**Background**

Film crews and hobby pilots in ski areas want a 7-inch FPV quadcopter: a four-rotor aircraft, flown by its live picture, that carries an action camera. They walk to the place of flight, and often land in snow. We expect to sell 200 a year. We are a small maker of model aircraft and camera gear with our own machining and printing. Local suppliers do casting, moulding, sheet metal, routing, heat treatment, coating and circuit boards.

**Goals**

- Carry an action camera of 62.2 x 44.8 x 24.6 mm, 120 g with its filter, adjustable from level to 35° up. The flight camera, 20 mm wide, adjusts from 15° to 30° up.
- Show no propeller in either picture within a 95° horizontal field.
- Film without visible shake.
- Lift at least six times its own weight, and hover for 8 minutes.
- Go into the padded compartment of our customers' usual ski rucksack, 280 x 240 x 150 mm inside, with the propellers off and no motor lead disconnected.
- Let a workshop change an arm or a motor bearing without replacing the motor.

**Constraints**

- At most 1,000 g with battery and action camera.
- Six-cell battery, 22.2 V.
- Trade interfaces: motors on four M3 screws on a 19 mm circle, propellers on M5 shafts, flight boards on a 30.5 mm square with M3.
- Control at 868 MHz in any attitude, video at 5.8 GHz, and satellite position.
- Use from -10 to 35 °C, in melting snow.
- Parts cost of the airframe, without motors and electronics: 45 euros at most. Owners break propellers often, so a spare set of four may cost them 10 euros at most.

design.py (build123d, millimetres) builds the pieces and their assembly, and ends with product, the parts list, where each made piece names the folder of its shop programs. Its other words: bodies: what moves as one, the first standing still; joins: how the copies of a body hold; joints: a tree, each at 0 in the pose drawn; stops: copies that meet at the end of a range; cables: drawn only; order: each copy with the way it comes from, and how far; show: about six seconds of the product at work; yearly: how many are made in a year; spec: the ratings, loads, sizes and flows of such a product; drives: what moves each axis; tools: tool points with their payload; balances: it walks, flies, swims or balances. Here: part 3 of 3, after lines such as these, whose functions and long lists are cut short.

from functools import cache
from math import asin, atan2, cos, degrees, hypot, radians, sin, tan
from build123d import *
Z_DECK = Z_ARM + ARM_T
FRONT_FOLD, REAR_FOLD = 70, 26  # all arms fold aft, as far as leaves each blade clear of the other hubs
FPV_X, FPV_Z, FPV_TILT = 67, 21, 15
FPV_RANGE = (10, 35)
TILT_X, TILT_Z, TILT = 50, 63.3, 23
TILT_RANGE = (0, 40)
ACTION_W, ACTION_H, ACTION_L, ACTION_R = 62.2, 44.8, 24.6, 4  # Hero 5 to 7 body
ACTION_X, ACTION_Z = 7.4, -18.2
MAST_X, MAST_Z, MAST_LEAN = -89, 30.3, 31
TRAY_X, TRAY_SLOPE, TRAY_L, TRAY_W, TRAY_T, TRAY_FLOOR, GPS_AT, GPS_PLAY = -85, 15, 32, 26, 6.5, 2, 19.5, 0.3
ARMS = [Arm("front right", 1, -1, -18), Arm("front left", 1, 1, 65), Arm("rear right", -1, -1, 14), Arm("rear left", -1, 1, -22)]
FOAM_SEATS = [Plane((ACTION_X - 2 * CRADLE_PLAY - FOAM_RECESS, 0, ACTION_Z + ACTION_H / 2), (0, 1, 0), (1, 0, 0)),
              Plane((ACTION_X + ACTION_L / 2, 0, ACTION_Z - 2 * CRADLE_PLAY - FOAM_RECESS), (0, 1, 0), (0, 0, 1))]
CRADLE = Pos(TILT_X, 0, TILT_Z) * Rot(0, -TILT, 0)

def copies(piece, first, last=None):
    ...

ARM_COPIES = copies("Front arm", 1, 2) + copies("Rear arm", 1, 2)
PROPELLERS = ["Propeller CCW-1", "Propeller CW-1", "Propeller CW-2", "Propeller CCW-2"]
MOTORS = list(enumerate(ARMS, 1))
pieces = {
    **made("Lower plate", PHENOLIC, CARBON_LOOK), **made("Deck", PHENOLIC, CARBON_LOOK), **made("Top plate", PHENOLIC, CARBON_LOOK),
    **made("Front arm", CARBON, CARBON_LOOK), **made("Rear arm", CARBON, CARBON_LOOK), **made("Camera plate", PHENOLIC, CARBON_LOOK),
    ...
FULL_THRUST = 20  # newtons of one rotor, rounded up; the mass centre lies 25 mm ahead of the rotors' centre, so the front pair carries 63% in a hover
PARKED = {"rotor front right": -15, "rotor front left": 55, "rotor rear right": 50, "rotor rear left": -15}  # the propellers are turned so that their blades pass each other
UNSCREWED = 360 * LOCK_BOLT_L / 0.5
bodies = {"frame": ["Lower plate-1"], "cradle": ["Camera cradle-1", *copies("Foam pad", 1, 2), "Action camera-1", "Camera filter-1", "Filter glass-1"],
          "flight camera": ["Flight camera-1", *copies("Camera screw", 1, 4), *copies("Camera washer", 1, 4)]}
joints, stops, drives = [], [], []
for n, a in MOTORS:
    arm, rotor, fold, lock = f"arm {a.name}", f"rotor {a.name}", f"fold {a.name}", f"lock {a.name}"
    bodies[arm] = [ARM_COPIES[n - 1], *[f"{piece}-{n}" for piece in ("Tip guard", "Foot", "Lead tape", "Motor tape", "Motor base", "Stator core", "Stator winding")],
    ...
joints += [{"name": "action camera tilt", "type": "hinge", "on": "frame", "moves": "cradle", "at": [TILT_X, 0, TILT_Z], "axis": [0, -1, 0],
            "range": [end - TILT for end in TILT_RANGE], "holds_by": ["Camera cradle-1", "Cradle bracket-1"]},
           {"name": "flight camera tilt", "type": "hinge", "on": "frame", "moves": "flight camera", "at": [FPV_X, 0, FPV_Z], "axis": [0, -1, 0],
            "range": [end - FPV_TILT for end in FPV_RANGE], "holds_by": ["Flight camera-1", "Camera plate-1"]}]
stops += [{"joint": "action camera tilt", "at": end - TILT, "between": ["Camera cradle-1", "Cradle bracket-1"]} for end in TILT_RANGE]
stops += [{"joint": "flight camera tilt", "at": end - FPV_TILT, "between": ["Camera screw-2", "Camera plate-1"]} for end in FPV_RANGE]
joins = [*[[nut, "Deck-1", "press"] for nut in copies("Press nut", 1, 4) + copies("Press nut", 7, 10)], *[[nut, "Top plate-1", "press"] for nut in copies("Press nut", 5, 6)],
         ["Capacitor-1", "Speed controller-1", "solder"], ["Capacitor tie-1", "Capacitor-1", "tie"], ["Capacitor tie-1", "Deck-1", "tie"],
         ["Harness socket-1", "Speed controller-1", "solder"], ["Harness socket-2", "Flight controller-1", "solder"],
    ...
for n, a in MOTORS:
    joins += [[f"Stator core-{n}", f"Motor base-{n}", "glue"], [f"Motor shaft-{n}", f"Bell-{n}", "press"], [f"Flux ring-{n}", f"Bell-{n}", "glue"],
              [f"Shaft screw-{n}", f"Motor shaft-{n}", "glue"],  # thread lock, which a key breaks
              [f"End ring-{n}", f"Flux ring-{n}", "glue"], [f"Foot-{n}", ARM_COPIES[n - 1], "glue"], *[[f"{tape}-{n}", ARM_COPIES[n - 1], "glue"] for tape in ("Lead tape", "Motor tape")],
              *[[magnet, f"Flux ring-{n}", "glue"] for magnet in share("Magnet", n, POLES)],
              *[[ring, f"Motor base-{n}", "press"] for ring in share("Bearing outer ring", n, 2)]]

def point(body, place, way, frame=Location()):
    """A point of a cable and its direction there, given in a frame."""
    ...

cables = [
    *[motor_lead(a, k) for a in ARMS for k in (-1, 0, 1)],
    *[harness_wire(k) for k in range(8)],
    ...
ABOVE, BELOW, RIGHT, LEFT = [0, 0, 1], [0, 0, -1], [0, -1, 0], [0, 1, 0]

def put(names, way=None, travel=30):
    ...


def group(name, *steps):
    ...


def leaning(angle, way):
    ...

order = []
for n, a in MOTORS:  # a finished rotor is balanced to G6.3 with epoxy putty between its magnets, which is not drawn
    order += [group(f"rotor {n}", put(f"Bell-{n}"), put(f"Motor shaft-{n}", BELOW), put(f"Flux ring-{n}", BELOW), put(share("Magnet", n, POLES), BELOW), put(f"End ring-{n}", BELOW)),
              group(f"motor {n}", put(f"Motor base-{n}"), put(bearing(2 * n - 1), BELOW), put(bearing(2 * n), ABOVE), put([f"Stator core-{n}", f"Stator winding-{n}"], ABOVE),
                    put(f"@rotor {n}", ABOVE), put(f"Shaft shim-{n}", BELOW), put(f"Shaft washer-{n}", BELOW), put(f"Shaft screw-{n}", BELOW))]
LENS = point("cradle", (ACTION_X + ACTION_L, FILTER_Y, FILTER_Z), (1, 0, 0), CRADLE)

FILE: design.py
# "threaded" dampers are squeezed through their holes
order += [
    group("deck", put("Deck-1"), put(copies("Press nut", 1, 4) + copies("Press nut", 7, 10), ABOVE), put(copies("Stack screw", 1, 4), BELOW),
          put(copies("Middle standoff", 1, 4) + copies("Tail standoff", 1, 2), ABOVE), put(copies("Stop screw", 1, 4) + copies("Plate screw", 1, 2), BELOW),
          put(copies("Video spacer", 1, 4), ABOVE), put("Video unit-1", ABOVE), put(copies("Video screw", 1, 4), BELOW), put(copies("Video nut", 1, 4), ABOVE), put("Radio receiver-1", ABOVE)),
    group("speed controller", put("Speed controller-1"), put("Harness socket-1", ABOVE), {"put": copies("Damper", 1, 4), "in_place": "threaded"}, put("Capacitor-1", ABOVE)),
    group("flight controller", put("Flight controller-1"), put("Harness socket-2", BELOW), {"put": copies("Damper", 5, 8), "in_place": "threaded"}),
    group("flight camera", put("Flight camera-1"), put("Camera plate-1", RIGHT), put("Camera plate-2", LEFT), put(copies("Camera washer", 1, 2), RIGHT),
          put(copies("Camera washer", 3, 4), LEFT), put(copies("Camera screw", 1, 2), RIGHT), put(copies("Camera screw", 3, 4), LEFT)),
    group("mast", put("Tail mount-1"), put("Antenna holder-1", leaning(MAST_LEAN, ABOVE)), put("Mast nut-1", LEFT), put("Mast screw-1", RIGHT),
          put("Video antenna-1", leaning(MAST_LEAN, ABOVE))),
    group("top plate", put("Top plate-1"), put(copies("Press nut", 5, 6), BELOW)),
    group("action camera", put("Action camera-1"),
          {**put(["Camera filter-1", "Filter glass-1"], LENS[2]), "turn": {"at": LENS[1], "axis": LENS[2], "angle": 90}}),
    put("Lower plate-1"), put(ARM_COPIES, ABOVE), put("@deck", ABOVE), put(copies("Pivot bolt", 1, 4), BELOW), put(copies("Pivot nut", 1, 4), ABOVE),
    put(copies("Lock washer", 1, 4), BELOW), put(copies("Lock bolt", 1, 4), BELOW), put(copies("Nose standoff", 1, 2), ABOVE), put(copies("Nose screw", 1, 2), BELOW),
    put(copies("Tip guard", 1, 4), BELOW), *[put(f"@motor {n}", ABOVE) for n, a in MOTORS], put(copies("Shoulder washer", 1, 16), BELOW), put(copies("Motor screw", 1, 16), BELOW),
    put("@speed controller", ABOVE), {"put": ["Capacitor tie-1"], "in_place": "tied"}, put("@flight controller", ABOVE), put(copies("Stack nut", 1, 4), ABOVE),
    put(copies("Harness plug", 1, 2), RIGHT, 10), {"put": copies("Lead tape", 1, 4) + copies("Motor tape", 1, 4), "in_place": "wound"}, {"put": ["Lead tie-1"], "in_place": "tied"},
    put(copies("Foot", 1, 4), BELOW), put("Buzzer-1", ABOVE),
    put("Nose dipole-1", [1, 0, 0]), put("Nose saddle-1", ABOVE), put(copies("Saddle nut", 1, 2), ABOVE), put(copies("Saddle screw", 1, 2), BELOW), put("@flight camera", ABOVE, 40),
    put("GPS tray-1", ABOVE), put("GPS receiver-1", leaning(TRAY_SLOPE, ABOVE)), put("@mast", ABOVE), put("Dipole holder-1", ABOVE), put("Upright dipole-1", RIGHT, 12),
    put("@top plate", ABOVE, 100), put(copies("Plate screw", 3, 8), ABOVE), put("Cradle bracket-1", ABOVE), put(copies("Bracket screw", 1, 2) + copies("Bridge screw", 1, 2), ABOVE),
    group("cradle", put("Camera cradle-1"), *[{"put": [pad], "path": [[3 * v for v in point("cradle", (0, 0, 0), ABOVE, CRADLE * seat.location)[2]], [0, -50, 0]]}
                                              for pad, seat in zip(copies("Foam pad", 1, 2), FOAM_SEATS)]),
    put("@cradle", leaning(TILT, [1, 0, 1]), 60), put("Tilt nut-1", LEFT), put("Tilt screw-1", RIGHT, 40), put("@action camera", LEFT, 70),
    put("Battery pad-1", ABOVE), put("Battery-1", ABOVE, 60),
    *[{"put": [f"Strap-{k}", f"Buckle-{k}"], "in_place": "threaded"} for k in (1, 2)], put(["Craft plug-1", "Battery plug-1"], LEFT),
    put(PROPELLERS, ABOVE), put(copies("Propeller nut", 1, 4), ABOVE),
]


def each(joint, arms, value):
    return {f"{joint} {a.name}": value for a in arms}


FRONT_ARMS, REAR_ARMS = ARMS[:2], ARMS[2:]
show = [{"move": {**each("lock", ARMS, UNSCREWED), **PARKED}, "seconds": 0.5},
        {"move": each("fold", REAR_ARMS, REAR_FOLD), "seconds": 0.4}, {"move": each("fold", FRONT_ARMS, FRONT_FOLD), "seconds": 0.6},
        {"move": each("fold", FRONT_ARMS, 0), "seconds": 0.6}, {"move": each("fold", REAR_ARMS, 0), "seconds": 0.4}, {"move": each("lock", ARMS, 0), "seconds": 0.5},
        {"move": {"action camera tilt": TILT_RANGE[0] - TILT, "flight camera tilt": FPV_RANGE[1] - FPV_TILT}, "seconds": 0.5},
        {"move": {"action camera tilt": 0, "flight camera tilt": 0}, "seconds": 0.5},
        {"move": each("rotor", ARMS, 2160), "seconds": 2.5, "steady": True}]

product = {
    "name": "7-inch FPV quadcopter", "yearly": 200, "pieces": pieces, "bodies": bodies, "joins": joins, "joints": joints, "stops": stops, "drives": drives, "balances": True,
    "tools": [{"on": "Camera cradle-1", "at": point("cradle", (ACTION_X + ACTION_L / 2, 0, ACTION_Z + ACTION_H / 2), ABOVE, CRADLE)[1], "payload_kg": 0.12}],
    "cables": cables, "order": order, "show": show,
    "spec": {"grams": 900, "volts": 22.2, "mates": [["Motor base-1", "PCD 19"], ["Motor shaft-1", "M5"], ["Deck-1", "holes 30.5"]],
             "loads": [{"on": f"Motor base-{n}", "newtons": FULL_THRUST, "way": ABOVE, "at": [*a.centre, Z_DECK]} for n, a in MOTORS if a.side < 0]},
}
